We sell toy animals through toy shops and supermarkets, and want a remote-control toy elephant for children from three years up.
We are a toy maker with our own moulding shop. Assembly is by hand with screwdrivers, and we have no stations for gluing or welding.

1. Volume: 100,000 a year.
2. Standing, with ears, trunk and tail, it stays within 260 mm long, 180 mm wide and 220 mm high, also with its head turned.
3. It weighs at most 400 g with its cells.
4. It obeys our infrared handset (38 kHz, developed separately), with keys for forward, back, left, right and dance. It must respond from 3 m, in front and behind.
5. It travels at 100 mm/s or more on smooth indoor floors, forward and back, and turns on the spot.
6. All four legs are seen to stride as it goes: at least 20 strides a minute, with each foot moving at least 15 mm against the body.
7. A child can turn the head at least 15° each way, and it stays there. The tail swings loosely, at least 20° each way.
8. The eyes light up, it makes sounds, and the ears are soft.
9. It runs on three AAA cells (IEC R03, 4.5 V). As toy standards EN 71-1 and EN IEC 62115 ask, the cells can be reached only with a tool, and no loose fastener comes off.
10. Holding a leg while it walks does no damage.
11. It survives a child's hand: 1.7 N m on the head and 0.5 N m on the tail at the end of their travel, 70 N at a foot (4.2 N m at the hip) against the end of the leg's travel, and 50 N down on the trunk's tip.
12. Trunk, legs, ears and tail stay on under a pull of 90 N.

# The design

## What the brief turns into

At 400 g the toy weighs 3.9 N. A foot about 60 mm below its joint must swing 14° in all to move 15 mm. A wheel small enough to hide in a foot, 18 mm across, must turn at 106 rpm for 100 mm/s. The hard loads come from children's hands, not from walking.

## Striding, reversing and turning at once

| Question | Chosen | Alternative, and why it loses |
|---|---|---|
| What moves it | A driven wheel in each rear foot | One-way rollers pushed along by the legs: they can't reverse |
| What moves the legs | One motor, two cranks | A motor in each joint: four reductions, four clutches, and sensors to keep step |
| Front feet | Swivel castors | Fixed rollers: see below |

To turn on the spot, fixed front rollers must slide sideways. Half the weight at friction 0.5, 83 mm ahead of the wheels, resists with 0.98 N × 83 mm = 81 N mm. At their rated 0.0085 N m the wheels push 0.94 N each, on a track of 69 mm: 65 N mm. Fixed rollers would push the motors past their rating at every turn, so the front feet swivel.

## One crankshaft between four legs

The crankshaft lies between shoulders and hips, which are 54 mm apart. The pin at each end runs in the slots of a front and a rear lever, which therefore swing opposite ways. A throw of 4.75 mm on arms of 27.5 mm gives ±10°, and moves the rear wheels 21 mm and the front feet more.

Suppose all the weight drags at friction 0.5 and also has to be lifted at a foot 30 mm off its joint. The legs then need 3.9 N × (0.5 × 69 + 30) mm = 0.25 N m. A crank turns a lever at no more than 4.75/22.7 = 0.21 of its own rate, so it needs 0.05 N m against a rated 0.08.

A 130 motor drives it through five spur stages, (30/10)⁴ × 32/12 = 216 to 1. At 30 rpm the motor turns at 6,480 rpm. Module 0.5 fits the train between side walls 31 mm apart over their outsides.

## A leg in a child's hand

A sprung face ratchet on the last gear shaft slips near 0.12 N m at the crank. In mid-stroke a held leg thus lets go at 0.12/0.21 = 0.6 to 0.12/0.15 = 0.8 N m, and the motor runs on instead of stalling at 1.1 A.

At the end of a stroke the lever's force points at the crankshaft, and the ratchet can't slip. Two dogs on each bearing spigot of the torso therefore stop the leg itself 0.3° past its swing. At 4.2 N m each bears 4,200/(2 × 8.35 mm) = 250 N on 10.7 mm², or 23 MPa. Bending in the 1.4 mm walls of the leg's cup, which the dogs push on, has still to be worked out.

No stop helps when a leg is forced back from that end. The crank pin then takes 4,200/27 = 155 N.

A leg that is only held meets no more than the drive's own push. With the crank 11.5° from the end of a stroke, the ratchet slips at 120/(4.75 × sin 11.5°) = 127 N. That puts 60 MPa into the pin, too near acetal's yield of about 65: it needs a softer ratchet spring or a thicker pin. Closer in, the pin has only 4.75 × (1 − cos 11.5°) = 0.1 mm to go, a quarter of a millimetre at the foot, and a hand gives more than that.

## Wheels behind, castors in front

Each shin holds an N20 gear motor that drives its wheel through 16:24 bevel gears. At 120 rpm the toy runs at π × 18 × 2 = 113 mm/s. The legs' swing takes at most π × (0.21 × 69 + 0.15 × 69) = 78 mm/s from a front foot, so the castors keep trailing. Their rollers sit 4.5 mm behind the swivel axis.

## Head, trunk and tail

The neck post turns in a groove bearing, closed round it by the torso halves. A sponge washer squeezed from 3 to 2 mm gives the friction. Pushing the trunk down bends the post with 50 N × 85 mm = 4.3 N m. If the groove, 12.6 mm outside and 9.5 inside, carries all of it, the stress is 32 MPa before its sharp corners are counted, and ABS yields near 40. The groove needs rounded corners and a thicker wall.

The trunk's root sits in a socket and is held by two screws high and two low, 15 mm apart. The same push pulls each upper screw with 50 × 36/15/2 = 60 N. The tail's journal and flange are trapped in the rump.

## Cells, handset and wires

The cells lie in the belly, below the leg joints, to offset the large head. A slide switch cuts everything; a resettable 0.75 A fuse follows it, since all motors stalled draw 1.1 + 2 × 0.3 = 1.7 A.

One infrared receiver looks out through each eye and a third through the back of the head. The two in front and the eyes' lamps aren't in the model yet. Five wires pass up the hollow neck post. Each rear leg plugs into a socket beside its hip. Wires run beside the gear case in ducts that keep them off the cranks.

## Pieces and how they are made

At 100,000 a year every plastic piece earns its own mould.

| Pieces | Material | Process | What it asks of the shape |
|---|---|---|---|
| Torso, head, trunk, tail and leg shells | ABS | Injection moulding | Halves with draft and mostly lipped seams; walls of 1.7 mm, 1.9 in the trunk |
| Neck post, collar, door, tray, gear case, eye bridge, speaker clamp, mouth | ABS | Injection moulding | Slides for the post's bore and the tray's hip sockets |
| Gears, cranks, levers, wheels, castors | Acetal | Injection moulding | Runs on steel and ABS; even sections |
| Ears, tyres | TPE | Injection moulding | Ears held by a thick root, tyres by a bead |
| Eye domes, irises, pupils | PC | Injection moulding | Gates on hidden rims where there is a flange |
| Contacts | Brass C260, nickel-plated | Stamping | One strip, 0.4 mm thick |
| Crankshaft | Brass C360 | Sawn hexagon, turned ends | Both cranks keyed in phase |
| Neck ring | Foam | Die cutting | Flat washer |
| Springs | Spring steel | Coiling | Closed ends |
| Boards | FR4 | Etched, machine-placed | Keyed sockets |

Motors, speaker, rear receiver, switch, steel shafts, connectors and screws are bought. The trunk's root holes run aslant to its mould's opening, so they are drilled in a jig.

## Building and opening it

Legs, gearbox and head are built as units. Tray, main board and gearbox form a chassis that can be wired and tried on the bench. Levers hang on fluted stubs while the torso closes over them. The legs go on after that, with one outer screw each, so a leg can be taken off without opening the body. Pieces are screwed, pressed, trapped, staked or soldered, and one insert is set hot; none is glued or welded. Soldering, pressing and the hot insert take more than screwdrivers: the buyer has to be asked whether to do them in-house or have those units made outside.

## Check against the brief

| Need | Verdict |
|---|---|
| 1 Volume | Suited to it by moulds; assembly time to be tested |
| 2 Size | Met: about 227 × 164 × 201 mm at worst |
| 3 Mass | Estimated at 310 to 350 g; to be weighed |
| 4 Handset at 3 m | Receivers behind and, still to be drawn, in front; commands and range to be tested |
| 5 Travel | By calculation 113 mm/s on average with fresh cells, both ways, but 0.8 × 113 = 90 at 1.2 V a cell, under the 100 asked: the wheel motors need a lower reduction; turning to be tested |
| 6 Stride | Met: 30 a minute, 21 mm or more |
| 7 Head and tail | Met in range, 20° and 25°; the neck's hold to be tested |
| 8 Eyes, sound, ears | Ears met by TPE; 28 mm speaker fitted, its sound to be tested; lamps to be drawn and tested |
| 9 Cells | Met in layout: a captive M2.5 screw in a brass insert; standards to be tested |
| 10 Held leg | Ratchet slips in mid-stroke, and a hand gives enough at the end of a stroke; both to be tested once the crank pin has more margin |
| 11 Child's hand | To be tested, after the neck groove, which has little margin, is strengthened and the stops of neck and tail and the bending of the legs' cups are worked out |
| 12 Pull | To be tested |

These weak spots stay open:
- A leg forced back from the end of its stroke with the full 4.2 N m, which the brief asks only against the end of the travel, puts about 73 MPa into the acetal crank pin, above its yield. A bigger pin would need wider levers in a full torso, and the lever's 7 mm square bears the same load: 4,200/(0.208 × 7³) = 59 MPa in shear, also above yield. Pin and square must both grow, unless the buyer, still to be asked, rules this load out.
- The castor turrets clear the floor by 1.4 mm at most, so rugs stop the toy.
- The small gears have a contact ratio of only about 1.2 with all play taken up.
- Forty-three screws are much hand work, the price of doing without glue.

design.py (build123d, millimetres) builds the pieces and their assembly, and ends with product, the parts list, where each made piece names the folder of its shop programs. Its other words: bodies: what moves as one, the first standing still; joins: how the copies of a body hold; joints: a tree, each at 0 in the pose drawn; holds_by: the pair that keeps a setting, or hand, or load; flexible: thin and springy; stops: copies that meet at the end of a range; loops: pins that close a linkage; couples: gears, screws, belts and cables; rolls: how it runs on the floor; springs: their two ends; cables: drawn only; order: each copy with the way it comes from, and how far; show: about six seconds of the product at work; along: threaded on before the wire is fixed; yearly: how many are made in a year; spec: the ratings, loads, sizes and flows of such a product; turn: leaves its place by turning; drives: what moves each axis. Part 1 of 3:

FILE: design.py
"""Remote-control toy elephant: moulded shells on four swinging legs, two driven wheels and two castors."""

import math
from functools import cache
from itertools import accumulate
from typing import Callable, NamedTuple

from build123d import *


def sin(degrees):
    return math.sin(math.radians(degrees))


def cos(degrees):
    return math.cos(math.radians(degrees))


X, Y, Z = Vector(1, 0, 0), Vector(0, 1, 0), Vector(0, 0, 1)
HANDS = LEFT, RIGHT = -1, 1  # the elephant looks toward -X; these are the signs of Y

# Skins. Each table holds the control sections of one smooth body; a row of no size closes it.
FRONT_LEG_ROWS = (  # z, front x, back x, outer y, seam y, inner y, fullness
    (86.5, 1, 1, 28, 28, 28, 2),
    (86.5, -4.5, 7, 37, 28, 24, 2.3),
    (81, -11.5, 13, 45, 28, 22, 2.4),
    (73, -14.5, 16.5, 49, 28, 22, 2.5),
    (65, -15.5, 16.5, 52, 39.5, 26, 2.4),
    (52, -16.5, 14.5, 52.5, 40, 32, 2.4),
    (40, -15.5, 6.5, 51.5, 41, 34.5, 2.4),
    (30, -18.5, -3, 52, 43, 34.5, 2.4),
    (23, -31, -3.5, 55.5, 44.5, 33, 2.5),
    (16, -34.5, -3.5, 60, 44.5, 31, 2.7),
    (11, -33, -5.5, 56.5, 44.5, 32, 2.6),
    (6.5, -29.5, -7.5, 54.5, 44.5, 34.5, 2.3),
    (3, -27.5, -9.5, 53, 44.5, 36, 2.1),
)
REAR_LEG_ROWS = (
    (86, 53, 53, 28, 28, 28, 2),
    (86, 47, 59, 38.5, 28, 24, 2.3),
    (81, 37.5, 66.5, 46, 28, 22, 2.4),
    (69, 32.5, 71.5, 52, 33.5, 24, 2.3),
    (57, 34.5, 72, 54, 33, 25, 2.4),
    (47, 42.5, 75.5, 53.5, 34, 28, 2.6),
    (40, 52.5, 79, 52, 35, 30.5, 2.7),
    (34, 59, 77.5, 51.5, 35.5, 31, 2.7),
    (27, 51, 78.5, 52, 36, 30, 2.7),
    (19, 47.5, 77.5, 54.5, 36, 27, 2.6),
    (12, 49.5, 74.5, 52.5, 36, 27.5, 2.6),
    (7, 52, 72, 48, 36, 28.5, 2.6),
    (2, 55, 70, 45, 36, 29.5, 2.6),
)
TORSO_ROWS = (  # x, belly z, widest z, back z, half width, fullness below and above
    (-21.5, 74, 74, 74, 0, 2, 2),
    (-21.5, 67, 74, 82, 13.5, 2.1, 2.1),
    (-18, 54, 75, 95.5, 25.5, 2.3, 2.1),
    (-7, 46, 75, 107.5, 31, 2.2, 2),
    (8, 44.5, 75, 111, 31, 2.2, 2),
    (20, 45, 74, 103, 29, 2.3, 2.2),
    (34, 45.5, 73, 99, 27.5, 2.4, 2.2),
    (48, 42.5, 73, 99, 30, 2.4, 2.2),
    (62, 44, 74, 98.5, 30, 2.3, 2.2),
    (77, 52, 74, 91.5, 24.5, 2.2, 2.2),
    (82.5, 66.5, 74, 82.5, 12.5, 2.1, 2.1),
    (82.5, 74, 74, 74, 0, 2, 2),
)
HEAD_ROWS = (  # z, half width, front x, seam x, back x, fullness of face and skull
    (103.5, 0, -19, -19, -19, 2, 2),
    (103.5, 10.5, -26, -19.5, -8, 2, 2),
    (108, 24, -37, -21, 9, 2.2, 2),
    (116, 38, -47, -20.5, 19, 2.3, 2),
    (126, 45, -52, -16.5, 28, 2.6, 2),
    (138, 45.5, -53, -10.5, 33, 2.6, 2),
    (152, 44.5, -52, -8, 34, 2.2, 2),
    (166, 40, -49.5, -6, 31.5, 2.1, 2),
    (179, 32.5, -42, -6, 25, 2.1, 2),
    (189, 20, -31.5, -6, 12, 2.1, 2),
    (193, 8.5, -18, -6, 2, 2, 2),
    (193, 0, -6, -6, -6, 2, 2),
)
FACE_SWELLS = (  # y, z, width, height, smile, how far it stands out; each has its mirror image
    (25.5, 131, 11.5, 8, 0, 5),  # cheek
    (0, 124, 10, 4.5, 5, 4.2),  # lower lip
    (16.5, 128, 4, 7, 0, -1.5),  # dimple
)
TRUNK_ROWS = (  # along the chord, curl in y, half width, underside, seam and top across the chord, fullness below
    (-15, 0, 15, -7, 2.5, 26, 3.4),
    (-7, 0, 15, -12.5, -3, 20.5, 3.4),
    (1, 0, 15, -16.5, -8, 15.5, 3.2),
    (9, -0.5, 13.5, -18.5, -10, 9, 2.6),
    (17, -2, 11, -18.5, -11.5, -1, 2.2),
    (25, -4.5, 7.5, -16.5, -10, -4, 2),
    (31, -5.5, 4.8, -13, -7.5, -3, 2),
    (36, -5.5, 4.2, -8.2, -3, 2.5, 2),
    (41, -5.5, 5.3, -6.2, 1.5, 9.4, 2),
    (46, -5.5, 7.2, -4.5, 5.5, 16, 2),
)
TAIL_ROWS = (  # x, z, heading, radius
    (75, 85.5, 3, 4.1),
    (84, 86, -8, 4),
    (91.5, 82.5, -41, 4.2),
    (98.5, 73, -50, 4.8),
    (107.5, 63.5, -36, 5.3),
    (119.5, 57.5, -9, 6.5),
    (130, 60, 38, 7),
    (134, 69, 74, 5.6),
    (135, 76.5, 83, 3),
    (135.3, 79.5, 84, 1),
    (135.3, 79.5, 84, 0),
)
EAR_ROWS = (  # z, y of the inner and outer edge, x of the rim, depth of the dish, thickness
    (194.5, 50, 50, -2, 0, 0),
    (194.5, 42.5, 57, -2, 0, 2.4),
    (189, 34, 66.5, -4, 3, 2.4),
    (177.5, 30, 74, -5.5, 7, 2.4),
    (162.5, 38.5, 78.5, -6.5, 7.5, 2.4),
    (148.5, 41.5, 81, -8.5, 7, 2.4),
    (137.5, 43.5, 80, -11.5, 5, 2.4),
    (130, 54, 77, -14, 2.4, 2.4),
    (127, 61.5, 72.5, -15, 0, 2.4),
    (127, 67, 67, -15, 0, 0),
)
EAR_EDGE, EAR_SWEEP, EAR_Y = 4, 0.12, 50  # fullness of the rim; how it sweeps back from that y
EAR_BEAD = (1.7, 2, 5.5)  # the rolled rim: how far it stands out, and from where to where it eases into the dish
TAIL_WIDTH = 1.1  # width to depth
TRUNK_AT, TRUNK_RISE, TRUNK_WALL = (-50, 0, 147), 35, 1.9
PAD_Y, LEG_PADS = 29, ((1, 71, 10, 23), (53, 69, 14, 27))  # flat pads behind the legs: x, z, radius, radius of the blend
EYE, EYE_OUT, EYE_UP, EYE_SOCKET = (-32, 26.5, 157.5), 43, 16, (16.5, 28)  # socket: flat radius, radius of the blend
EYE_WAY = (-cos(EYE_OUT) * cos(EYE_UP), sin(EYE_OUT) * cos(EYE_UP), sin(EYE_UP))
WALL, LIP, SEAM_GAP, LISTED_HEIGHT = 1.7, 0.9, 0.2, 200


# Moulding and screws
DRAFT, CONE, PLAY, LEAD = 0.7, 3, 0.2, 0.4  # CONE: the slope of a turned face that lies across the parting; LEAD: a lead-in chamfer
SCREW_D, SCREW_LONG, SCREW_SHORT, ROOT_SCREW_LONG, HUB_SCREW_D = 2, 8, 6, 10, 2.3  # thread-forming pan heads
WELL_FLOOR, BOSS_WALL, PILOT_DEEP, THROUGH = 1.5, 1.2, 15, 45

# Legs
AXIS_Z, SHOULDER_X, HIP_X, LEG_FLAT = 69, 0, 54, 30
JOURNAL_D, SQUARE, HUB_END, LEVER_HUB_D, LEVER_WIDTH = 10, 7, 41, 12.6, 9.2  # the hub inside the leg
SPIGOT_D, SPIGOT_END, CUP_WALL = 13.4, 34.5, 1.4  # the torso's bearing reaches into a cup in the leg
DOG_REACH, DOG_THICK, OVERRUN = 9.8, 4, 0.3  # two dogs on it stop a forced leg so many degrees past its swing, and spare the crank pin
JOURNAL_END, PLATE_FROM, FRONT_RIM_TOP, REAR_RIM_TOP = SPIGOT_END + PLAY, 64, 71.7, 74  # an inner shell's rim ends there; above it a plate lies within the outer shell
FRONT_SOLE, REAR_SOLE, REAR_SOLE_TILT, FLAT_ENDS = 6.6, 7, 7, 36
FRONT_LEG_SCREWS = ((-6, 40, 41), (-16.3, 39, 14.6))
REAR_LEG_SCREWS = ((55.7, 36, 19.9), (51, 36, 51))
HOCK_PIPS = ((67, 38, 28.8, 3.2), (67, 30.5, 29.7, 3.6))  # x, z, y of the tip, diameter
GUARD_D, GUARD_Y, AXLE_BOSS_Y = 15, (30.1, 31.7), 27.3  # the disc beside the tyre
WIRE_HOLE, WIRE_HOLE_D, PLUG_HOLE_D = (62.5, 58), 7.6, 7.6  # through the thigh, and through the pad, where the hip socket lies
CASTOR = Vector(-20, 44.5, 0)
TURRET_D, TURRET_BOTTOM, TURRET_TOP, TURRET_ROUND, TURRET_NOSE = 16, 1.4, 7.4, 3, 12  # NOSE: the slope that clears the floor as the leg swings back
STEM_D, STEM_COLLAR_D, SPINDLE_D, PIVOT_Z = 4, 6, 2.6, 19.9  # the foot rests on the point of the stem, so the castor swivels freely
CASTOR_DECK, PIVOT_BLOCK = (7.8, 9.4), (5.2, 17.9, 21.2)  # heights of the lower bearing; width and heights of the upper one
ROLLER_D, ROLLER_WIDTH, TRAIL, ROLLER_PIN_D, ROLLER_PIN = 6, 4, 4.5, 1.5, 8
WHEEL_D, RIM_D, TYRE_WIDTH, TYRE_STRETCH = 18, 14.8, 4.6, 0.4
WHEEL = Vector(63, 34.7, WHEEL_D / 2)
AXLE_D, AXLE, AXLE_FROM, WHEEL_HUB = 2, 14, 29.2, (32, 39.6)
BEVEL_TEETH, BEVEL_FACE, BEVEL_APEX_Y = (16, 24), 2.4, 42
N20_TILT, N20_FACE, N20_LENGTH, N20_SIZE, N20_RATIO = 7, 13, 24, (12, 10), 50
N20_SHAFT_D, N20_FLAT = 3, (1.95, 10)  # where the flat starts and the shaft ends

# Leg drive
MODULE, SHIFT, BACKLASH, WHEEL_FACE, PINION_FACE, SHAFT_D, SHAFT, SHAFT_FROM = 0.5, 0.3, 0.12, 2, 3.8, 2, 24, -15
PINION_TEETH, GEAR_TEETH, CLUTCH_TEETH, OUTPUT_TEETH = 10, 30, 12, 32
GEAR_PLAY, SEAT_D, OUTPUT_Y, OUTPUT_SEAT, OUTPUT_HUB, OUTPUT_HUB_D = 0.12, 3.9, 1.2, 6, 9, 5.4  # the hub reaches out to both cranks, which keep the gear in mesh
CRANK_AT, THROW, CRANK_PIN_D, CRANK_HUB_D, HEXAGON = Vector(27, 0, 74), 4.75, 4.5, 6, 3
TRAIN = ((OUTPUT_TEETH, CLUTCH_TEETH, -10), *((GEAR_TEETH, PINION_TEETH, way) for way in (103, 3, -69, 4)))  # wheel, pinion, heading; 216 to 1
CLOSER = {OUTPUT_TEETH: PLAY / 2, GEAR_TEETH: 0}  # the load pushes the crankshaft away by its play, so its mesh is set closer
SHAFTS = list(accumulate((Vector(cos(way), 0, sin(way)) * (MODULE * (wheel + pinion) / 2 - CLOSER[wheel]) for wheel, pinion, way in TRAIN), initial=CRANK_AT))
_, CLUTCH_AT, THIRD_AT, SECOND_AT, FIRST_AT, MOTOR_AT = SHAFTS
FIRST_Y, STAGE_STEP, MOTOR_FACE_Y, MOTOR_LENGTH, MOTOR_SIZE = -13.2, 2.5, -6.5, 25, (20, 15)  # a 130 motor
SECOND_Y, THIRD_Y, CLUTCH_Y = (FIRST_Y + k * STAGE_STEP for k in (1, 2, 3))
GEARS = ((FIRST_AT, FIRST_Y, SHAFT_FROM), (SECOND_AT, SECOND_Y, SHAFT_FROM), (THIRD_AT, THIRD_Y, SHAFT_FROM + STAGE_STEP))  # axis, where the gear and its axle start
RATCHET_D, RATCHET_TEETH, RATCHET_HIGH, CLUTCH_DISC, CLUTCH_FACE, CLUTCH_SPRING = 11, 6, 0.9, 1.4, 4.2, (3.8, 0.45, 7, 10.2)  # spring: outside, wire, fitted, free
CLUTCH_END = CLUTCH_Y + WHEEL_FACE + RATCHET_HIGH + CLUTCH_DISC + CLUTCH_FACE
CLUTCH_COLLAR, CLUTCH_SHAFT_FROM, KNURL_BITE = (4.6, 2.5), -8.8, 0.08  # collar: diameter, length
CASE_Y, CASE_WALL = 15.3, 1.3
CASE_OUTLINE = ((16.6, 62), (68.3, 62), (68.3, 85.4), (56, 85.4), (50, 92), (31.5, 92), (16.6, 79.5))  # x, z
CASE_SCREWS, CASE_PEG, PEG_D = ((24.3, 86.1), (70.8, 72)), (54.8, 87.8), 3  # the front screw's boss stands clear of the output gear's teeth
CASE_DOWELS, FOOT_X, FOOT_Y, FOOT_Z, FOOT_WIDTH, WIRE_CLIP = (22, 45), 46.5, 18.9, 62.3, 5.4, (42.5, 74)  # the gear case stands on two dowels of the tray and is screwed to it
CRANKSHAFT, CRANKSHAFT_TIP_D = 33.6, 2.4
CRANK_DISC, FRONT_LEVER_Y, REAR_LEVER_Y, LEVER_THICK, BEARING_Y = (15.6, 17.8), 18.4, 21.3, 2.2, 23.7
LEVER_BORE_D, LEVER_FLOOR, STUB_LONG, FLUTE = 6, JOURNAL_END - 1.6, 5, 1.1  # each lever is threaded on a fluted stub, which holds it until the torso is shut
LEVER_STEP, LEVER_WAIST = 0.6, (12.7, 10.6, 15)  # the arm's rim is set back from the tray's fence; its waist passes the torso's peg sockets: place, width, radius
CRANK_PIN, LEVER_REACH = CRANK_AT + X * THROW, (CRANK_AT - Vector(SHOULDER_X, 0, AXIS_Z)).length

# Torso
TORSO_SCREWS = ((-15, -4, 79), (-14.5, 1.2, 61.5), (27.5, -4, 93.7), (61, -4, 91), (70.8, -4, 59))
COLLAR_SEAM = ((-26, 87.6), (-1, 92), (26, 109))  # x, z of an arc
NECK_AT, NECK_LEAN, NECK_TURN = Vector(-1, 0, 104), 18, 20
NECK = Plane(NECK_AT, x_dir=(cos(NECK_LEAN), 0, sin(NECK_LEAN)), z_dir=(-sin(NECK_LEAN), 0, cos(NECK_LEAN)))
NECK_D, COLLAR_MOUTH_D, COLLAR_FLOOR, POST_D, GROOVE_D = 19.5, 22.5, -3.4, 16, 12.6
DECK, POST_END, POST_TOP, RING_THICK, RING_SQUEEZED, COLLAR_PEG_X = (-15.4, -12.2), -17.5, 26, 3, 2, -14  # along the neck
RING_D, DECK_WEB, DECK_PAD, JOIST_X = (15.5, 21.8), 1.5, (-11, 14), (9, 10.4)  # the deck is thick only beside the post, and has a joist before and behind it
NECK_HOLE_AT, NECK_PAD = (-2.35, 0, 113), (-19.4, 13, 107.1)  # the floor of the head is thicker round the hole: from that x, so wide and so high
NECK_SCREWS = tuple((-6.1, hand * 13.5, 124.3) for hand in HANDS)  # high above the hole, so that the two bear a push on the trunk between them
TAIL_AT, TAIL_RISE, TAIL_TURN = Vector(75.8, 0, 87.6), 40, 25
TAIL_ROOT = Plane(TAIL_AT, x_dir=(sin(TAIL_RISE), 0, -cos(TAIL_RISE)), z_dir=(cos(TAIL_RISE), 0, sin(TAIL_RISE)))
TAIL_CAP_D, TAIL_SEAT, TAIL_JOURNAL_D, TAIL_FLANGE_D, TAIL_FLANGE = 17.4, -1.6, 9.6, 12.6, (-7, -3.8)
TAIL_LUG, NECK_LUG = (9, 3.6), (7.4, 3.1)  # reach and half width
TAIL_SCREW, TAIL_PEG, TAIL_HOLLOW = (127, 0.8, 61), (101.5, 0, 70), (0.27, 0.8)
DOOR_X, DOOR_HALF, DOOR_SCREW, DOOR_HOOK = (-11.5, 53.5), 20.5, (-6.6, 0, 53.5), (10, 2.5, 45.4)  # hook: width, reach, z
CAPTIVE_D, CAPTIVE_LONG, CAPTIVE_HEAD, WAIST, INSERT = 2.5, 10, (5, 2.1), (1.85, 6.5), (3.5, 4)  # the door's screw and its brass insert
RETAINER, DOOR_FLOOR = (2, 4.8, 0.5), 2  # bore, outside and thickness of the washer that keeps the screw in the door
CELL_D, CELL_LENGTH, CELL_PITCH, CELL_Z, CELL_SPRING = 10.5, 44.3, 10.8, 55.2, (5.6, 0.5, 4.2, 7.5)  # IEC R03; spring: outside, wire, fitted, free
STRIP, CONTACT_WIDTH, CONTACT_HIGH, CONTACT_CORNER = 0.4, 9, 9.2, 0.6
DIMPLE, BRIDGE_POLES = (2.2, 0.8), (-CELL_PITCH / 2, CELL_PITCH / 2)  # dimple: top and height
TAB_WIDTH, TAB_SUNK, BRIDGE_TAB, SOLDER_TAB, TAB_HOLE = 3, 0.45, 2, 4.5, (1.5, 1.5)  # a tab passes the roof and is bent over so far; hole: diameter, place from the tip
BAY_X, BAY_HALF, BAY_ROOF, TRAY_WALL, END_WALL, END_PAD, TRAY_PEGS = 0.2, 16.3, 60.6, 1.4, 2.5, 1.2, (12, 40.5)
BAY_END, TRAY_TOP, TRAY_HALF = BAY_X + CELL_LENGTH + CELL_SPRING[2] + 2 * STRIP + DIMPLE[1], BAY_ROOF + TRAY_WALL, BAY_HALF + TRAY_WALL + 0.3
SWITCH_AT, SWITCH_SIZE, SWITCH_TRAVEL, SWITCH_PITCH, KNOB = Vector(61.5, 0, 49.2), (6.7, 12.7, 6.4), 2.2, 4.7, (3, 3.9, 5)
BOARD_CORNER, BOARD_HOLE_D = 1.5, 2.2
BOARD_THICK, MAIN_BOARD_AT, MAIN_BOARD, MAIN_HOLES = 1.2, Vector(2.8, 0, 66), (26, 33), ((-10, -13.4), (9.6, 1.2))
SERIES = {  # pitch, length beyond the pins, depth, height, height with the plug, amps
    "JST XH": (2.5, 4.9, 5.75, 7, 9.8, 3), "JST PH": (2, 3.9, 4.5, 6, 8, 2), "Molex PicoBlade": (1.25, 3, 3.2, 4.2, 5.7, 1)}
CONNECTORS = {  # series and pins: only the two wheels' leads are alike, and the neck's plug passes the post's bore
    "Battery": ("JST XH", 2), "Motor": ("JST PH", 2), "Wheel": ("Molex PicoBlade", 2), "Neck": ("Molex PicoBlade", 5), "Speaker": ("JST PH", 5)}
MAIN_SOCKETS = {  # connector, x, y, turn
    "left wheel": ("Wheel", 9.6, -12.5, 90), "battery": ("Battery", 9.4, -5.6, 90), "leg motor": ("Motor", 9.6, 7.2, 90), "right wheel": ("Wheel", 9.6, 13.4, 90), "head": ("Neck", -5.5, 13.8, 0)}
HIP_SOCKET_Y, HIP_SOCKET_LONG, CRADLE_END = 20.4, 7, 23.6  # a wire-to-wire socket in a pocket of the tray, which a rear leg is plugged into from outside
WIRE_D = 0.9  # 28 AWG
DUCT_X, DUCT_Y, DUCT_ROOF, DUCT_SLIT = (25.5, 36.5), (17.25, 18.3), (65.1, 66.1), 1.2  # a fence on the tray and a ledge on the gear case keep wires off the cranks

# Head
HEAD_SCREWS = tuple((x, hand * y, z) for x, y, z in ((-5, 26, 176), (-20, 30, 117.5)) for hand in HANDS)
WELL_MOUTH = (2.5, 8, 2.15, 33)  # of the two low wells: middle in x, half length, half width, and the skin's lean there
EYE_D, EYE_BULGE, EYE_FLANGE_D, EYE_WALL, PUPIL_D, PUPIL_UP, PUPIL_PEG_D = 31.4, 4.6, 33.6, 1.1, 25, 1.3, 3
IRIS_TOP, EYE_SEAT, IRIS_BACK = -1.2, -1.6, -3.8  # along the eye's axis
TRUNK_HOLE = ((0, 160.1), (8.3, 157.3), (13.2, 150.6), (15.2, 142), (14.2, 135.2), (8, 132.7), (0, 132.5))  # y, z, one side
MOUTH_HOLE = ((14, 136), (11.2, 129.4), (6.4, 125.7), (0, 124.3))
TRUNK_ROOT_X, TRUNK_TIP, TRUNK_TIP_TILT, TRUNK_HOLLOW, TRUNK_SOLID = -46, (-82, -5.5, 168), 14, (0.02, 0.72), 28  # solid from so far along the chord
NOSTRIL, TIP_SADDLE = (6.5, 1), (9, 0.5)  # radius and depth of the dish, and of the hollow between the two lips
TRUNK_AXES = Plane(TRUNK_AT, x_dir=(-cos(TRUNK_RISE), 0, sin(TRUNK_RISE)), z_dir=(sin(TRUNK_RISE), 0, cos(TRUNK_RISE)))
TRUNK_SCREW = TRUNK_AXES.from_local_coords((7, 0, -7))
TONGUE = ((0, 7, 1.7), (6, 6.4, 1.6), (10.5, 3.5, 1.3))  # ahead of its root, half width, half height
MOUTH_PLATE, MOUTH_TOP, ROOT_PILOT = 2.2, 140.4, 7.2
LOW_ROOT_SCREWS, HIGH_ROOT_SCREWS = (tuple((TRUNK_ROOT_X, hand * y, z) for hand in HANDS) for y, z in ((6.5, 137.4), (5.2, 152.5)))
BRIDGE_X, BRIDGE_THICK, BRIDGE_SCREWS, LAMP_Y = -16.7, 1.6, ((-30, 0, 171), (-30, -23, 135), (-30, 23, 135)), 24
EYE_BOARD_AT, EYE_BOARD, EYE_HOLES = Vector(-12.2, 0, 156.5), (56, 18), ((-9, 0), (9, 0))
EYE_SOCKETS = {"neck": ("Neck", 0, -5.5, 0), "speaker": ("Speaker", 0, 5, 0)}
EAR_TAB_Z, EAR_TAB, EAR_TAB_X, EAR_TAB_LEAN = 157, (18, 2.4), -7.2, 8  # tab: height, thickness
SPEAKER_AT, SPEAKER_D, SPEAKER_RIM, SPEAKER_DEEP, CLAMP_SCREW_Y = Vector(25.5, 0, 142), 28, 2.4, 5, 19.5
PEEPHOLE_D, RECEIVER_AT = 3, Vector(27.2, 0, 161)  # the hole in the back of the skull, and the face of the infrared receiver behind it
RECEIVER, RECEIVER_LENS_D, RECEIVER_LEADS = (7, 6.4, 3.3), 4, (2.54, 3.5)  # leads: pitch, length


def blend(rows, t):
    """The row at t, from 0 to 1, on the cubic B-spline that the rows control."""
    spans = len(rows) - 3
    k = min(max(int(t * spans), 0), spans - 1)
    near = list(rows[k:k + 4])
    for level in (1, 2, 3):
        for j in range(3, level - 1, -1):
            low, high = max(k + j - 3, 0), min(k + j + 1 - level, spans)
            near[j] = [a + (b - a) * (t * spans - low) / (high - low) for a, b in zip(near[j - 1], near[j])]
    return near[3]


def oval(turn, fullness):
    """Across and up on a unit section: fullness 2 is an ellipse, 3 is full."""
    c, s = math.cos(turn), math.sin(turn)
    r = (abs(c) ** fullness + abs(s) ** fullness) ** (-1 / fullness)
    return c * r, s * r


def fade(value, full, none):
    """1 at full, easing to 0 at none."""
    f = min(max((value - none) / (full - none), 0), 1)
    return f * f * (3 - 2 * f)


def leg_spot(row, turn):
    z, front, back, outer, seam, inner, fullness = row
    c, s = oval(turn, fullness)
    return (front + back) / 2 + c * (back - front) / 2, seam + s * (outer - seam if s > 0 else seam - inner), z


def torso_spot(row, turn):
    x, belly, crest, back, half, low, high = row
    c, s = oval(turn, high if math.cos(turn) > 0 else low)
    y, z = half * abs(s), crest + c * (back - crest if c > 0 else crest - belly)
    for pad_x, pad_z, flat, skirt in LEG_PADS:
        y += (PAD_Y - y) * fade(math.hypot(x - pad_x, z - pad_z), flat, skirt) * fade(y, 26, 8)
    return x, math.copysign(y, s), z


def head_spot(row, turn):
    z, half, front, seam, back, face, skull = row
    c, s = oval(turn, face if math.sin(turn) > 0 else skull)
    x, y = seam - s * (seam - front if s > 0 else back - seam), half * abs(c)
    if s > 0:
        for at_y, at_z, wide, high, smile, proud in FACE_SWELLS:
            for side in (y - at_y, -y - at_y):
                x -= proud * fade(seam - x, 25, 0) * math.exp(-(side / wide) ** 2 - ((z - at_z - smile * (side / wide) ** 2) / high) ** 2)
        level = EYE[0] - ((y - EYE[1]) * EYE_WAY[1] + (z - EYE[2]) * EYE_WAY[2]) / EYE_WAY[0]
        x += (level - x) * fade(math.dist((level, y, z), EYE), *EYE_SOCKET) * fade(seam - x, 11, 0)
    return x, math.copysign(y, c), z


def trunk_spot(row, turn):
    run, curl, half, under, seam, over, fullness = row
    c, s = oval(turn, 2 if math.sin(turn) > 0 else fullness)
    up = seam + s * (over - seam if s > 0 else seam - under)
    return TRUNK_AT[0] - run * cos(TRUNK_RISE) + up * sin(TRUNK_RISE), curl + c * half, TRUNK_AT[2] + run * sin(TRUNK_RISE) + up * cos(TRUNK_RISE)


def tail_spot(row, turn):
    x, z, heading, radius = row
    c, s = oval(turn, 2)
    return x - c * radius * sin(heading), s * radius * TAIL_WIDTH, z + c * radius * cos(heading)


@cache
def ear_rim():
    """The y and z of the ear's free edge."""
    rows = [blend(EAR_ROWS, k / 200) for k in range(201)]
    skull = [blend(HEAD_ROWS, k / 200) for k in range(201)]
    return [(y, z) for z, inner, outer, *_ in rows for y in (inner, outer) if y > min(skull, key=lambda row: abs(row[0] - z))[1] + 3]


def ear_spot(row, turn):
    z, inner, outer, rim, dish, thick = row
    c, s = oval(turn, EAR_EDGE)
    y = (inner + outer) / 2 + c * (outer - inner) / 2
    bead = EAR_BEAD[0] * fade(min(math.dist((y, z), edge) for edge in ear_rim()), *EAR_BEAD[1:]) * fade(thick, 2.4, 0) if s < 0 else 0
    return rim + EAR_SWEEP * (y - EAR_Y) + dish * (1 - abs(c) ** 2.4) + s * (thick / 2 + bead), y, z


class Skin(NamedTuple):
    """A smooth body of two halves. spot places a point of a section; half 1 leaves its mould along pull, half -1 against it."""
    rows: tuple
    spot: Callable
    pull: tuple
    sections: int
    points: int
    tips: tuple = (0.008, 0.992)  # where the loft starts and ends
    wall: float = WALL


@cache
def net(skin, half, span=None):
    """Evenly spaced sections of one half, each a list of points with their outward normals."""
    start, end = span or skin.tips

    def at(row, turn):
        return Vector(skin.spot(row, turn))

    fine = [start + (end - start) * k / 200 for k in range(201)]
    rings = [[skin.spot(blend(skin.rows, t), k * math.pi / 2) for k in range(4)] for t in fine]
    run = [0, *accumulate(sum(map(math.dist, a, b)) for a, b in zip(rings, rings[1:]))]
    sections, step = [], 0.001
    for i in range(skin.sections):
        reach = run[-1] * i / (skin.sections - 1)
        k = min(sum(r <= reach for r in run) - 1, 199)
        t = fine[k] + (fine[k + 1] - fine[k]) * (reach - run[k]) / (run[k + 1] - run[k])
        before, row, after = (blend(skin.rows, t + d) for d in (-step, 0, step))
        turns = [half * math.pi * j / (skin.points - 1) for j in range(skin.points)]
        sections.append([(at(row, a), (at(after, a) - at(before, a)).cross(at(row, a + step) - at(row, a - step)).normalized()) for a in turns])
    outward = 1 if sections[skin.sections // 2][skin.points // 2][1].dot(Vector(skin.pull)) * half > 0 else -1
    return [[(point, normal * outward) for point, normal in section] for section in sections]


def curve(points):
    return Edge.make_spline(points, parameters=list(range(len(points))))


def outlines(skin, half, inset, past, span):
    """The points of each section, inset under the skin, with the rim drawn on past the seam. The first and last are flat."""
    pull, sections = Vector(skin.pull) * half, []
    for section in net(skin, half, span):
        sections.append([p - n * inset - pull * past * (1 - math.sin(math.pi * j / (skin.points - 1))) ** 2 for j, (p, n) in enumerate(section)])
    for end in (0, -1):
        first, last = sections[end][0], sections[end][-1]
        normal = (last - first).cross(pull).normalized()
        sections[end] = [p - normal * (p - first).dot(normal) for p in sections[end]]
    return sections


def half_body(skin, half, inset=0.0, past=-SEAM_GAP / 2, span=None):
    """One half of a skin as a solid; inset by the wall, it is the room inside."""
    return Solid.make_loft([Wire([curve(s), Edge.make_line(s[-1], s[0])]) for s in outlines(skin, half, inset, past, span)])


def whole_body(skin, inset=0.0):
    """Both halves of a skin as one solid."""
    pairs = zip(outlines(skin, 1, inset, 0, None), outlines(skin, -1, inset, 0, None))
    return Solid.make_loft([Wire([curve(a), curve([a[-1], *b[-2:0:-1], a[0]])]) for a, b in pairs])


def seam_band(skin, inset, low, high, span=None):
    """The seam's outline, inset, as a plate from low to high along the pull."""
    pull, sections = Vector(skin.pull), outlines(skin, 1, inset, 0, span)
    plate = Face.make_surface_from_curves(*(curve([s[end] + pull * low for s in sections]) for end in (0, -1)))
    return Solid.extrude(plate, pull * (high - low))


FRONT_LEG = Skin(FRONT_LEG_ROWS, leg_spot, (0, 1, 0), 34, 13, (0.008, 1))
REAR_LEG = Skin(REAR_LEG_ROWS, leg_spot, (0, 1, 0), 34, 13, (0.008, 1))
EAR = Skin(EAR_ROWS, ear_spot, (1, 0, 0), 56, 33, (0.03, 0.97))
TORSO = Skin(TORSO_ROWS, torso_spot, (0, 1, 0), 36, 25, (0.004, 0.996))
HEAD = Skin(HEAD_ROWS, head_spot, (-1, 0, 0), 48, 49, (0.004, 0.996))
TRUNK = Skin(TRUNK_ROWS, trunk_spot, (sin(TRUNK_RISE), 0, cos(TRUNK_RISE)), 24, 15, (0, 1), TRUNK_WALL)
TAIL = Skin(TAIL_ROWS, tail_spot, (0, 1, 0), 34, 9, (0, 0.98))


def place(at, way, across=None):
    """The piece's origin at that point, its Z along way and its X along across."""
    return Plane(origin=at, x_dir=across, z_dir=way).location


def rod(at, way, length, d, draft=0.0):
    """A round boss or hole from at along way; with draft it widens as it goes."""
    plane = Plane(origin=at, z_dir=way)
    if draft:
        return Solid.make_cone(d / 2, d / 2 + length * math.tan(math.radians(draft)), length, plane)
    return Solid.make_cylinder(d / 2, length, plane)


def peg(tip, way, length, d, draft=0.0):
    """A rod from its chamfered tip."""
    body = rod(tip, way, length, d, draft)
    return body.chamfer(LEAD, None, body.faces().sort_by(Axis(tip, way))[0].edges())


def lead_in(mouth, way, d):
    """The chamfer at the mouth of a hole that runs along way."""
    return rod(Vector(mouth) + way * 2 * LEAD, -way, 2 * LEAD + 0.1, d - 2 * LEAD, 45)


def prism(plane, corners, length, draft=0.0, radius=0.0):
    """A polygon of the plane, drawn out along its normal (against it if length is negative); with draft it widens as it goes."""
    face = Face(Wire.make_polygon([plane.from_local_coords(corner) for corner in corners]))
    if radius:
        face = face.fillet_2d(radius, face.vertices())
    way = plane.z_dir * length
    if not draft:
        return Solid.extrude(face, way)
    return Solid.extrude_taper(face if face.normal_at().dot(way) > 0 else -face, way, -draft)


def box(u0, u1, v0, v1):
    return ((u0, v0), (u1, v0), (u1, v1), (u0, v1))


def side_plane(y, plane=Plane.XY):
    """The plane at y whose coordinates are x and z (those of another plane, if one is named). Its normal is -Y."""
    return Plane(plane.origin + plane.y_dir * y, x_dir=plane.x_dir, z_dir=-plane.y_dir)


def rib(corners, tip, root, plane=Plane.XY, draft=DRAFT):
    """A rib of that x, z outline from y = tip to y = root, where it is thicker."""
    return prism(side_plane(tip, plane), corners, tip - root, draft)


def well_boss(at, way, d=SCREW_D):
    """The tube round a screw's head. at is where the two halves touch, way points to the head."""
    return rod(at, way, THROUGH, 2.1 * d + 2 * BOSS_WALL, DRAFT)


def well(at, way, d=SCREW_D):
    at, way = Vector(at), Vector(way)
    return rod(at + way * WELL_FLOOR, way, THROUGH, 2.1 * d, DRAFT) + rod(at - way, way, WELL_FLOOR + 2, d + 0.3)


def pilot_boss(at, way, length=THROUGH):
    return rod(at, -Vector(way), length, 0.8 * SCREW_D + 2 * BOSS_WALL, DRAFT)


def pilot(at, way, length=PILOT_DEEP):
    return rod(Vector(at) + Vector(way), -Vector(way), length + 1, 0.8 * SCREW_D + 0.02, -0.55)


def shell(skin, half, lip, fittings=(), bores=(), fills=(), openings=(), hollow=None):
    """A moulded half shell. lip: "tongue", "groove" or None. fittings stand on the inside of the wall, and bores go through them down to it;
    fills stay solid; openings go through everything; hollow limits the room to that part of the length."""
    with BuildPart() as room:
        add(half_body(skin, half, skin.wall, 1.6, hollow))
        if fills:
            add(fills, mode=Mode.SUBTRACT)
    with BuildPart() as inside:
        add(fittings)
        if bores:
            add(bores, mode=Mode.SUBTRACT)
        add(whole_body(skin, skin.wall / 2), mode=Mode.INTERSECT)
    with BuildPart() as part:
        add(half_body(skin, half))
        if lip == "tongue":
            add(seam_band(skin, skin.wall - LIP, *sorted((-half, half * 0.4)), hollow and (hollow[0], hollow[1] - 0.03)))
        if lip == "groove":
            add(seam_band(skin, skin.wall - LIP - 0.1, *sorted((-half * 0.4, half * 1.1)), hollow and (hollow[0] - 0.01, hollow[1] - 0.02)), mode=Mode.SUBTRACT)
        add(room, mode=Mode.SUBTRACT)
        add(inside)
        add(openings, mode=Mode.SUBTRACT)
    return part.part


def tooth_flanks(teeth, shift, top, virtual=1.0, dedendum=1.25):
    """Radius and half angle of an involute flank at its foot, middle and tip. virtual stretches it for a bevel gear's back cone."""
    count = teeth * virtual
    pitch = MODULE * count / 2
    base, root = pitch * cos(20), pitch - MODULE * (dedendum - shift)

    def involute(radius):
        angle = math.acos(min(base / radius, 1))
        return math.tan(angle) - angle

    thick = (MODULE * (math.pi / 2 + 2 * shift * math.tan(math.radians(20))) - BACKLASH / 2) / (2 * pitch)
    radii = (root, (max(base, root) + pitch + top) / 2, pitch + top)
    return [(r, math.degrees(thick + involute(pitch) - involute(r)) * virtual) for r in radii]


def toothed(teeth, flank):
    """The outline of a gear whose first tooth points along X."""
    def at(k, level, side):
        radius, half = flank[level]
        return Vector(radius * cos(360 * k / teeth + side * half), radius * sin(360 * k / teeth + side * half))

    edges = []
    for k in range(teeth):
        edges += [Edge.make_three_point_arc(*(at(k, level, -1) for level in (0, 1, 2))), Edge.make_line(at(k, 2, -1), at(k, 2, 1)),
                  Edge.make_three_point_arc(*(at(k, level, 1) for level in (2, 1, 0))), Edge.make_line(at(k, 0, 1), at(k + 1, 0, -1))]
    return Face(Wire(edges))


def spur(teeth):
    """Pinions are shifted out and wheels in by as much. With full tips the contact ratio stays near 1.2 when all play is taken up."""
    shift = SHIFT if teeth < 17 else -SHIFT
    return toothed(teeth, tooth_flanks(teeth, shift, MODULE * (1 + shift), dedendum=1.35))


def bevel(teeth, mate):
    """A straight bevel gear with its apex at the origin and its back toward -Z."""
    cone, reach = math.degrees(math.atan2(teeth, mate)), MODULE * math.hypot(teeth, mate) / 2
    pitch = MODULE * teeth / 2 / cos(cone)
    slopes = [(math.tan(math.radians(cone) + math.atan((r - pitch) / reach)), half) for r, half in tooth_flanks(teeth, 0, MODULE * 0.9, 1 / cos(cone))]

    def at(along, up):
        return along * sin(cone) + up * cos(cone), -along * cos(cone) + up * sin(cone)

    toe, under = reach - BEVEL_FACE, -1.25 * MODULE - 0.3
    tip, back = at(reach, 0.8 * MODULE)[0], at(reach, under)[1]
    with BuildPart() as gear:
        loft([Pos(0, 0, -deep) * toothed(teeth, [(deep * slope, half) for slope, half in slopes]) for deep in (1, reach)], ruled=True)
        with BuildSketch(Plane.XZ):
            Polygon((0, back), (tip, back), (tip, at(reach, 1.5)[1]), at(toe, 1), at(toe, under), (0, at(toe, under)[1]), align=None)
        revolve(axis=Axis.Z, mode=Mode.INTERSECT)
    return gear.part


# Legs. The right ones are drawn; the left ones are their mirror images.

def lever_plane(x, hand):
    """A leg's axis as Z, with X toward the crank pin."""
    origin = Vector(x, 0, AXIS_Z)
    return Plane(origin, x_dir=CRANK_PIN - origin, z_dir=Y * hand)


def swing(x):
    """How far the crank swings a leg each way from the pose as drawn."""
    def heading(point):
        return math.degrees(math.atan((point.Z - AXIS_Z) / (point.X - x)))

    middle, half = heading(CRANK_PIN) - heading(CRANK_AT), math.degrees(math.asin(THROW / LEVER_REACH))
    return [math.floor(10 * (middle - half)) / 10, math.ceil(10 * (middle + half)) / 10]


def hub_end(x):
    return Vector(x, HUB_END, AXIS_Z)


def sole(at, z, tilt=0, lift=0.0):
    """All below a sole, which sags a little to both sides of the seam for draft."""
    plane = Plane((at.X, 0, z + lift), x_dir=Y, z_dir=(cos(tilt), 0, sin(tilt))).offset(-30)
    seam = CASTOR.Y if at == CASTOR else REAR_LEG_ROWS[-1][4]
    sag = 20 * sin(1) * (1 if lift else -1)
    return prism(plane, ((seam - 20, -9), (seam + 20, -9), (seam + 20, sag), (seam, 0), (seam - 20, sag)), 60)


def leg_flat(y, bottom):
    return prism(side_plane(y), box(-40, 90, bottom, 95), 15)


def cup(x, grow=0.0):
    """The room in an inner shell for the torso's spigot, with a sector for each dog to swing in; grown by the wall, the cup round it."""
    low, high = swing(x)
    half, reach, flank = (high - low) / 2 + OVERRUN, DOG_REACH + 0.3 + grow, DOG_THICK / 2 + grow
    middle = (low + high) / 2
    floor = Plane((x, JOURNAL_END + grow, AXIS_Z), x_dir=(cos(middle), 0, sin(middle)), z_dir=-Y)
    u, v = reach * cos(half) - flank * sin(half), reach * sin(half) + flank * cos(half)
    sector = ((0, -flank / cos(half)), (u, -v), (reach + 0.3, 0), (u, v))
    deep = JOURNAL_END - LEG_FLAT + 1 - 0.2 * grow
    return rod(floor.origin, -Y, deep, SPIGOT_D + 2 * PLAY + 2 * grow, 0.5) + prism(floor, (*sector, *((-a, -b) for a, b in sector)), deep, 0.5)


def inner_shell(skin, x, rim_top, fittings, openings, bores=(), fills=()):
    """A leg's inner shell. Round the hub it has a flat plate, the cup for the spigot and a boss with the square."""
    square = prism(lever_plane(x, RIGHT).offset(HUB_END), box(*(s * (SQUARE + 0.1) / 2 for s in (-1, 1, -1, 1))), -8, DRAFT)
    plate = whole_body(skin, WALL + 0.1) & rib(box(-40, 90, PLATE_FROM, 95), LEG_FLAT + WALL - 0.1, LEG_FLAT - 0.5, draft=0)
    with BuildPart() as part:
        add(shell(skin, -1, "tongue", fittings, bores, [leg_flat(LEG_FLAT + WALL, FLAT_ENDS), *fills], [leg_flat(LEG_FLAT + 4, rim_top), *openings]))
        add([plate, cup(x, CUP_WALL), rod(hub_end(x) - Y * 0.1, -Y, HUB_END - JOURNAL_END - 1, SQUARE + 5.4, DRAFT)])
        add([leg_flat(LEG_FLAT, FLAT_ENDS), cup(x), square], mode=Mode.SUBTRACT)
    return part.part


def castor_deck(tip, root, half=16):
    return rib(box(CASTOR.X - half, CASTOR.X + half, *CASTOR_DECK), tip, root, draft=0.5)


def stem_seat(d, low, high):
    """A bearing for the castor's stem, open toward the inner shell, which shuts it."""
    radius = (d + PLAY) / 2
    return rod(CASTOR + Z * low, Z, high - low, 2 * radius) + prism(Plane.XY.offset(low), box(CASTOR.X - radius, CASTOR.X + radius, CASTOR.Y - 4, CASTOR.Y), high - low)


def castor_room():
    return rod(CASTOR, Z, TURRET_TOP + 0.2, TURRET_D + 0.6)


@cache
def make_front_leg_outer_right():
    x, y, (wide, low, high) = CASTOR.X, CASTOR.Y, PIVOT_BLOCK
    bearings = [castor_deck(y + 1.2, 62), castor_deck(y - STEM_D / 2, y + 1.5, STEM_D), rib(box(x - wide / 2, x + wide / 2, low, high), y - SPINDLE_D / 2, 62, draft=0.5),
                rib(box(x - 0.55, x + 0.55, high - 1, high + 5), y + 1.2, 62, draft=0.5)]
    return shell(
        FRONT_LEG, 1, "groove",
        fittings=[well_boss(hub_end(SHOULDER_X), Y, HUB_SCREW_D), *bearings, *(pilot_boss(at, -Y) for at in FRONT_LEG_SCREWS)],
        bores=[stem_seat(STEM_D, TURRET_TOP, CASTOR_DECK[1] + 1), stem_seat(SPINDLE_D, low - 0.5, PIVOT_Z), *(pilot(at, -Y) for at in FRONT_LEG_SCREWS)],
        openings=[well(hub_end(SHOULDER_X), Y, HUB_SCREW_D), leg_flat(LEG_FLAT, PLATE_FROM), sole(CASTOR, FRONT_SOLE), castor_room()])


@cache
def make_front_leg_inner_right():
    x, y = CASTOR.X, CASTOR.Y
    keeper = rib(box(x - SPINDLE_D / 2, x + SPINDLE_D / 2, PIVOT_Z - 1.4, PIVOT_Z - 0.2), y - (SPINDLE_D + PLAY) / 2, 28, draft=0.5)
    notch = rib(box(x - STEM_D - 0.15, x + STEM_D + 0.15, TURRET_TOP, CASTOR_DECK[1] + 1), y - (STEM_D + PLAY) / 2, y + 1)
    return inner_shell(
        FRONT_LEG, SHOULDER_X, FRONT_RIM_TOP,
        fittings=[castor_deck(y - 0.2, 28), keeper, *(well_boss(at, -Y) for at in FRONT_LEG_SCREWS)],
        bores=[notch],
        openings=[sole(CASTOR, FRONT_SOLE), castor_room(), *(well(at, -Y) for at in FRONT_LEG_SCREWS)])


def wheel_motor_plane(hand=RIGHT):
    """From the bevel gears' apex up the shin."""
    return Plane((WHEEL.X, hand * BEVEL_APEX_Y, WHEEL.Z), x_dir=(cos(N20_TILT), 0, -sin(N20_TILT)), z_dir=(sin(N20_TILT), 0, cos(N20_TILT)))


def motor_pocket():
    """The room of the N20 and its shaft, open toward the inner shell."""
    plane, (wide, flat) = wheel_motor_plane(), N20_SIZE
    return [rib(box(-flat / 2 - 0.05, flat / 2 + 0.05, N20_FACE - 0.03, N20_FACE + N20_LENGTH + 0.03), wide / 2, -wide, plane, 0.5),
            rib(box(-2.2, 2.2, N20_FACE - 3, N20_FACE + 1), 2.2, -wide, plane)]


def wheel_slot():
    """The opening in a rear sole for the tyre and its gear."""
    tyre = rod((WHEEL.X, WHEEL.Y - TYRE_WIDTH / 2 - 0.55, WHEEL.Z), Y, TYRE_WIDTH + 1.75, WHEEL_D + 1, DRAFT)
    gear = rod((WHEEL.X, WHEEL_HUB[1] + 0.15, WHEEL.Z), -Y, 3.5, MODULE * BEVEL_TEETH[1] + 2, DRAFT)
    return (tyre + gear) & prism(Plane.XY.offset(-1), box(40, 80, 20, 50), WHEEL.Z + 7)


def axle_seat(tip, way):
    at = Vector(WHEEL.X, tip, WHEEL.Z)
    return rod(at, way, 15, AXLE_D + 2.2, DRAFT)


def axle_bore(floor, way):
    return rod((WHEEL.X, floor, WHEEL.Z), way, 6, AXLE_D, 0.5)


@cache
def make_rear_leg_outer_right():
    plane = wheel_motor_plane()
    cradles = [rib(box(-16, 16, h, h + 1.1), -3.5, 16, plane) for h in (N20_FACE - 1.15, N20_FACE + 6, N20_FACE + 14)]
    back_stop = rib(box(-3, 3, N20_FACE + N20_LENGTH + 0.05, N20_FACE + N20_LENGTH + 1.15), 2, 16, plane)
    return shell(
        REAR_LEG, 1, "groove",
        fittings=[well_boss(hub_end(HIP_X), Y, HUB_SCREW_D), axle_seat(WHEEL_HUB[1] + PLAY, Y), *cradles, back_stop, *(pilot_boss(at, -Y) for at in REAR_LEG_SCREWS)],
        bores=[*motor_pocket(), *(pilot(at, -Y) for at in REAR_LEG_SCREWS)],
        fills=[sole(WHEEL, REAR_SOLE, REAR_SOLE_TILT, 1.4)],
        openings=[well(hub_end(HIP_X), Y, HUB_SCREW_D), leg_flat(LEG_FLAT, PLATE_FROM), sole(WHEEL, REAR_SOLE, REAR_SOLE_TILT), wheel_slot(), axle_bore(AXLE_FROM + AXLE + 0.1, -Y)])


@cache
def make_rear_leg_inner_right():
    pads = [rib(box(-3.5, 3.5, h, h + 1.1), -N20_SIZE[0] / 2, -16, wheel_motor_plane()) for h in (N20_FACE + 4, N20_FACE + 14)]
    wall = inner_shell(
        REAR_LEG, HIP_X, REAR_RIM_TOP,
        fittings=[axle_seat(WHEEL_HUB[0] - PLAY, -Y), *pads, *(well_boss(at, -Y) for at in REAR_LEG_SCREWS)],
        fills=[sole(WHEEL, REAR_SOLE, REAR_SOLE_TILT, 1.4)],
        openings=[sole(WHEEL, REAR_SOLE, REAR_SOLE_TILT), wheel_slot(), rod((WIRE_HOLE[0], LEG_FLAT - 1, WIRE_HOLE[1]), Y, WALL + 2, WIRE_HOLE_D), *(well(at, -Y) for at in REAR_LEG_SCREWS)])
    with BuildPart() as guard:
        add(peg((WHEEL.X, GUARD_Y[0], WHEEL.Z), Y, GUARD_Y[1] - GUARD_Y[0], GUARD_D))
        add(sole(WHEEL, REAR_SOLE, REAR_SOLE_TILT, 0.7), mode=Mode.INTERSECT)
    with BuildPart() as part:
        add([wall, guard.part])
        add(peg((WHEEL.X, AXLE_BOSS_Y, WHEEL.Z), Y, AXLE_FROM + 0.6 - AXLE_BOSS_Y, 4.4, 6))
        for x, z, tip, d in HOCK_PIPS:
            add(peg((x, tip, z), Y, GUARD_Y[1] - tip, d, 8))
        add(axle_bore(AXLE_FROM - 0.1, Y), mode=Mode.SUBTRACT)
    return part.part


def make_front_leg_outer_left():
    return mirror(make_front_leg_outer_right(), Plane.XZ)


def make_front_leg_inner_left():
    return mirror(make_front_leg_inner_right(), Plane.XZ)


def make_rear_leg_outer_left():
    return mirror(make_rear_leg_outer_right(), Plane.XZ)


def make_rear_leg_inner_left():
    return mirror(make_rear_leg_inner_right(), Plane.XZ)


def roller_pocket(length=ROLLER_D + 1):
    slot = ROLLER_WIDTH / 2 + PLAY
    return prism(Plane.XY.offset(ROLLER_D + 0.3), box(TRAIL - ROLLER_D / 2 - 0.4, TURRET_D / 2 + 2, -slot, slot), -length, DRAFT)

def make_castor_turret():
    """A bowl about Z, cored from both sides, with the roller's fork underneath. Its stem has a journal, a collar that keeps it in the foot, and a point."""
    rim, stem, spindle, collar = TURRET_D / 2, STEM_D / 2, SPINDLE_D / 2, CASTOR_DECK[1] + 0.3
    with BuildPart() as part:
        with BuildSketch(Plane.XZ) as profile:
            Polygon((0, TURRET_BOTTOM - 0.05), (rim, TURRET_BOTTOM + 0.05), (rim, TURRET_TOP - 0.1), (stem, TURRET_TOP + 0.05), (stem, collar), (STEM_COLLAR_D / 2, collar + 0.05),
                    (STEM_COLLAR_D / 2, collar + 1.1), (stem, collar + 1.15), (spindle, collar + 3.6), (spindle, PIVOT_Z - 0.4), (0.3, PIVOT_Z), (0, PIVOT_Z), align=None)
            fillet(profile.vertices().sort_by_distance((rim, 0))[0], TURRET_ROUND)
        revolve(axis=Axis.Z)
        add(roller_pocket(), mode=Mode.SUBTRACT)
        for hand in HANDS:
            add(rib(((0, 0), (0, TURRET_BOTTOM - 0.1), (-9, TURRET_BOTTOM + 9 * sin(TURRET_NOSE)), (-9, 0)), 0, hand * TURRET_D), mode=Mode.SUBTRACT)
            for x0, x1, low, deep in ((-6, -4, 3.8, 0.6), (-3, -0.2, 3.1, 0.6), (0.9, 2.7, 2.7, 3.4), (3.7, 5.6, 4.8, 3.4)):
                add(rib(box(x0, x1, low, TURRET_TOP - 1.3), hand * deep, hand * rim), mode=Mode.SUBTRACT)
        add(rod((TRAIL, -ROLLER_PIN / 2 - 0.05, ROLLER_D / 2), Y, TURRET_D, ROLLER_PIN_D - 0.06), mode=Mode.SUBTRACT)
    return part.part


def make_castor_roller():
    with BuildPart() as part:
        with BuildSketch(Plane.XZ):
            with BuildLine():
                bore, half = (ROLLER_PIN_D + PLAY) / 2, ROLLER_WIDTH / 2
                Polyline((ROLLER_D / 2 - 0.5, half), (bore, half), (bore, -half), (ROLLER_D / 2 - 0.5, -half))
                ThreePointArc((ROLLER_D / 2 - 0.5, -half), (ROLLER_D / 2, 0), (ROLLER_D / 2 - 0.5, half))
            make_face()
        revolve(axis=Axis.Z)
    return part.part


def make_wheel():
    """Rim, web and bevel gear in one; Z points outward from the middle of the tyre."""
    half, rim = TYRE_WIDTH / 2, RIM_D / 2
    with BuildPart() as part:
        with BuildSketch(Plane.XZ):
            Polygon((0, WHEEL_HUB[0] - WHEEL.Y), (2.1, WHEEL_HUB[0] - WHEEL.Y), (2.2, 0.8), (rim - 1.3, 0.8), (rim - 1.2, -half), (rim, -half), (rim, -0.7), (rim + 0.5, -0.5),
                    (rim + 0.5, 0.5), (rim, 0.7), (rim, half), (rim - 1.05, half), (rim - 1.1, half + 0.3), (2.2, half + 0.3), (2.1, WHEEL_HUB[1] - WHEEL.Y), (0, WHEEL_HUB[1] - WHEEL.Y), align=None)
        revolve(axis=Axis.Z)
        with Locations((0, 0, BEVEL_APEX_Y - WHEEL.Y)):
            add(bevel(*BEVEL_TEETH[::-1]))
        Cylinder((AXLE_D + PLAY) / 2, 20, mode=Mode.SUBTRACT)
    return part.part


def make_tyre():
    half, rim = TYRE_WIDTH / 2, (RIM_D - TYRE_STRETCH) / 2
    with BuildPart() as part:
        with BuildSketch(Plane.XZ) as profile:
            Polygon((rim, -half), (WHEEL_D / 2, -half), (WHEEL_D / 2, half), (rim, half), (rim, 0.7), (rim + 0.5, 0.5), (rim + 0.5, -0.5), (rim, -0.7), align=None)
            fillet(profile.vertices().group_by(Axis.X)[-1], 0.8)
        revolve(axis=Axis.Z)
    return part.part


def d_shaft(d, low, high):
    """The N20's 3 mm shaft with its flat, or the hole for it."""
    return rod((0, 0, low), Z, high - low, d) - prism(Plane.XY.offset(low - 1), box(d / 2 - 0.5, d, -d, d), high - low + 2)


def make_bevel_pinion():
    """The hub stops on the end of the shaft's flat, which takes the thrust of the teeth."""
    with BuildPart() as part:
        add(bevel(*BEVEL_TEETH))
        add(rod((0, 0, -6), -Z, N20_FACE - N20_FLAT[0] - 6, 5.8, -DRAFT))
        add(d_shaft(N20_SHAFT_D - 0.08, -N20_FACE, 0), mode=Mode.SUBTRACT)
    return part.part


def make_wheel_motor():
    """N20 gear motor; the shaft points along Z from the front face."""
    wide, flat = N20_SIZE
    with BuildPart() as part:
        with BuildSketch():
            Rectangle(flat, wide)
        extrude(amount=-9)
        with BuildSketch(Plane.XY.offset(-9)):
            Circle(wide / 2)
            Rectangle(flat, wide, mode=Mode.INTERSECT)
        extrude(amount=9 - N20_LENGTH)
        add(rod((0, 0, 0), Z, 0.7, 4))
        with Locations((-3.5, 0, -N20_LENGTH - 0.8), (3.5, 0, -N20_LENGTH - 0.8)):
            Box(0.4, 1.5, 1.6)
        add(rod((0, 0, -4), Z, 5, 3.05), mode=Mode.SUBTRACT)
    return part.part


def make_wheel_motor_shaft():
    with BuildPart() as part:
        add(rod((0, 0, -3.95), Z, 3.95 + N20_FLAT[0], N20_SHAFT_D))
        add(d_shaft(N20_SHAFT_D, *N20_FLAT))
    return part.part


# Leg drive. Gears have Z along +Y of the product; cranks and levers have Z outward from the middle.

def make_pinion():
    with BuildPart() as part:
        extrude(spur(PINION_TEETH), WHEEL_FACE + 1.2)
        Hole((SHAFT_D - KNURL_BITE) / 2)
    return part.part


def gear_wheel(teeth):
    """A wheel on Z = 0 with a thinner web."""
    with BuildPart() as part:
        extrude(spur(teeth), WHEEL_FACE)
        with BuildSketch():
            Circle(MODULE * teeth / 2 - 2)
            Circle(2.4, mode=Mode.SUBTRACT)
        extrude(amount=0.6, mode=Mode.SUBTRACT)
    return part.part


def make_gear():
    with BuildPart() as part:
        add(gear_wheel(GEAR_TEETH))
        extrude(Pos(0, 0, WHEEL_FACE) * spur(PINION_TEETH), PINION_FACE)
        Hole((SHAFT_D + GEAR_PLAY) / 2)
    return part.part


def ratchet(z, past=0):
    """Face teeth with 45 degree flanks, which ride over each other when a leg is held."""
    deep = RATCHET_HIGH - 0.05
    tooth = prism(Plane.YZ.offset(RATCHET_D / 2 - 2 - past), ((-1.45, 0), (1.45, 0), (1.45 - deep, -deep), (deep - 1.45, -deep)), 1.7 + 2 * past)
    return [Pos(0, 0, z) * Rot(0, 0, 360 / RATCHET_TEETH * (k + 0.5)) * tooth for k in range(RATCHET_TEETH)]


def make_clutch_wheel():
    """Pressed on the clutch shaft, which turns with it."""
    with BuildPart() as part:
        add(gear_wheel(GEAR_TEETH))
        with BuildSketch(Plane.XY.offset(WHEEL_FACE)):
            Circle(RATCHET_D / 2)
            Circle(RATCHET_D / 2 - 2, mode=Mode.SUBTRACT)
        extrude(amount=RATCHET_HIGH)
        add(ratchet(WHEEL_FACE + RATCHET_HIGH, 0.5), mode=Mode.SUBTRACT)
        add(rod(Z * WHEEL_FACE, Z, RATCHET_HIGH - 0.1, CLUTCH_COLLAR[0]))
        Hole((SHAFT_D - KNURL_BITE) / 2)
    return part.part


def make_clutch_collar():
    """Pressed on the same shaft behind the spring, whose force so stays within the clutch."""
    d, length = CLUTCH_COLLAR
    with BuildPart() as part:
        Cylinder(d / 2, length, align=(Align.CENTER, Align.CENTER, Align.MIN))
        Hole((SHAFT_D - KNURL_BITE) / 2)
    return part.part


def make_clutch_pinion():
    """Z = 0 is the face that carries the ratchet."""
    with BuildPart() as part:
        Cylinder(RATCHET_D / 2, CLUTCH_DISC, align=(Align.CENTER, Align.CENTER, Align.MIN))
        extrude(Pos(0, 0, CLUTCH_DISC) * spur(CLUTCH_TEETH), CLUTCH_FACE)
        add(ratchet(0))
        Hole((SHAFT_D + GEAR_PLAY) / 2)
    return part.part


def coil(outside, wire, fitted, free):
    with BuildPart() as part:
        with BuildSketch():
            Circle(outside / 2)
            Circle(outside / 2 - wire, mode=Mode.SUBTRACT)
        extrude(amount=fitted)
    return part.part


def make_clutch_spring():
    return coil(*CLUTCH_SPRING)


def make_output_gear():
    with BuildPart() as part:
        extrude(Pos(0, 0, OUTPUT_Y) * spur(OUTPUT_TEETH), 1.4, both=True)
        for side in (-1, 1):
            add(rod(Z * side * OUTPUT_HUB, -Z * side, OUTPUT_HUB - side * OUTPUT_Y - 1, OUTPUT_HUB_D, 0.5))
        with BuildSketch(Plane.XY.offset(OUTPUT_Y)) as seat:
            RegularPolygon((HEXAGON - 0.06) / 2, 6, major_radius=False)
        extrude(amount=OUTPUT_SEAT / 2, both=True, mode=Mode.SUBTRACT)
        for side in (-1, 1):
            extrude(Pos(0, 0, side * OUTPUT_SEAT / 2) * seat.sketch, OUTPUT_HUB, dir=Z * side, taper=-DRAFT, mode=Mode.SUBTRACT)
    return part.part


def make_crankshaft():
    with BuildPart() as part:
        with BuildSketch():
            RegularPolygon(HEXAGON / 2, 6, major_radius=False)
        extrude(amount=CRANKSHAFT / 2, both=True)
        with BuildSketch(Plane.XZ):
            end, tip = CRANKSHAFT / 2, CRANKSHAFT_TIP_D / 2
            Polygon((0, -end), (tip, -end), (tip + 1, 1 - end), (tip + 1, end - 1), (tip, end), (0, end), align=None)
        revolve(axis=Axis.Z, mode=Mode.INTERSECT)
    return part.part


def make_crank():
    inner, outer = CRANK_DISC
    with BuildPart() as part:
        add(rod(Z * inner, Z, outer - inner, 2 * THROW + CRANK_PIN_D + 1))
        add(rod((THROW, 0, outer), Z, BEARING_Y + 0.3 - outer, CRANK_PIN_D, -0.5))
        fillet(part.edges().filter_by(GeomType.CIRCLE).filter_by_position(Axis.Z, outer - 0.1, outer + 0.1).sort_by(SortBy.RADIUS)[0], 0.4)
        add(rod(Z * inner, -Z, inner - OUTPUT_HUB - PLAY, CRANK_HUB_D, -0.5))
        for end in (0, -1):
            chamfer(part.edges().sort_by(Axis.Z)[end], LEAD)
        add(rod((THROW, 0, outer + 0.5), Z, 8, 1.6, DRAFT), mode=Mode.SUBTRACT)
        with BuildSketch(Plane.XY.offset(CRANKSHAFT / 2)):
            RegularPolygon((HEXAGON - 0.06) / 2, 6, major_radius=False)
        extrude(amount=-CRANKSHAFT / 2, mode=Mode.SUBTRACT)
    return part.part
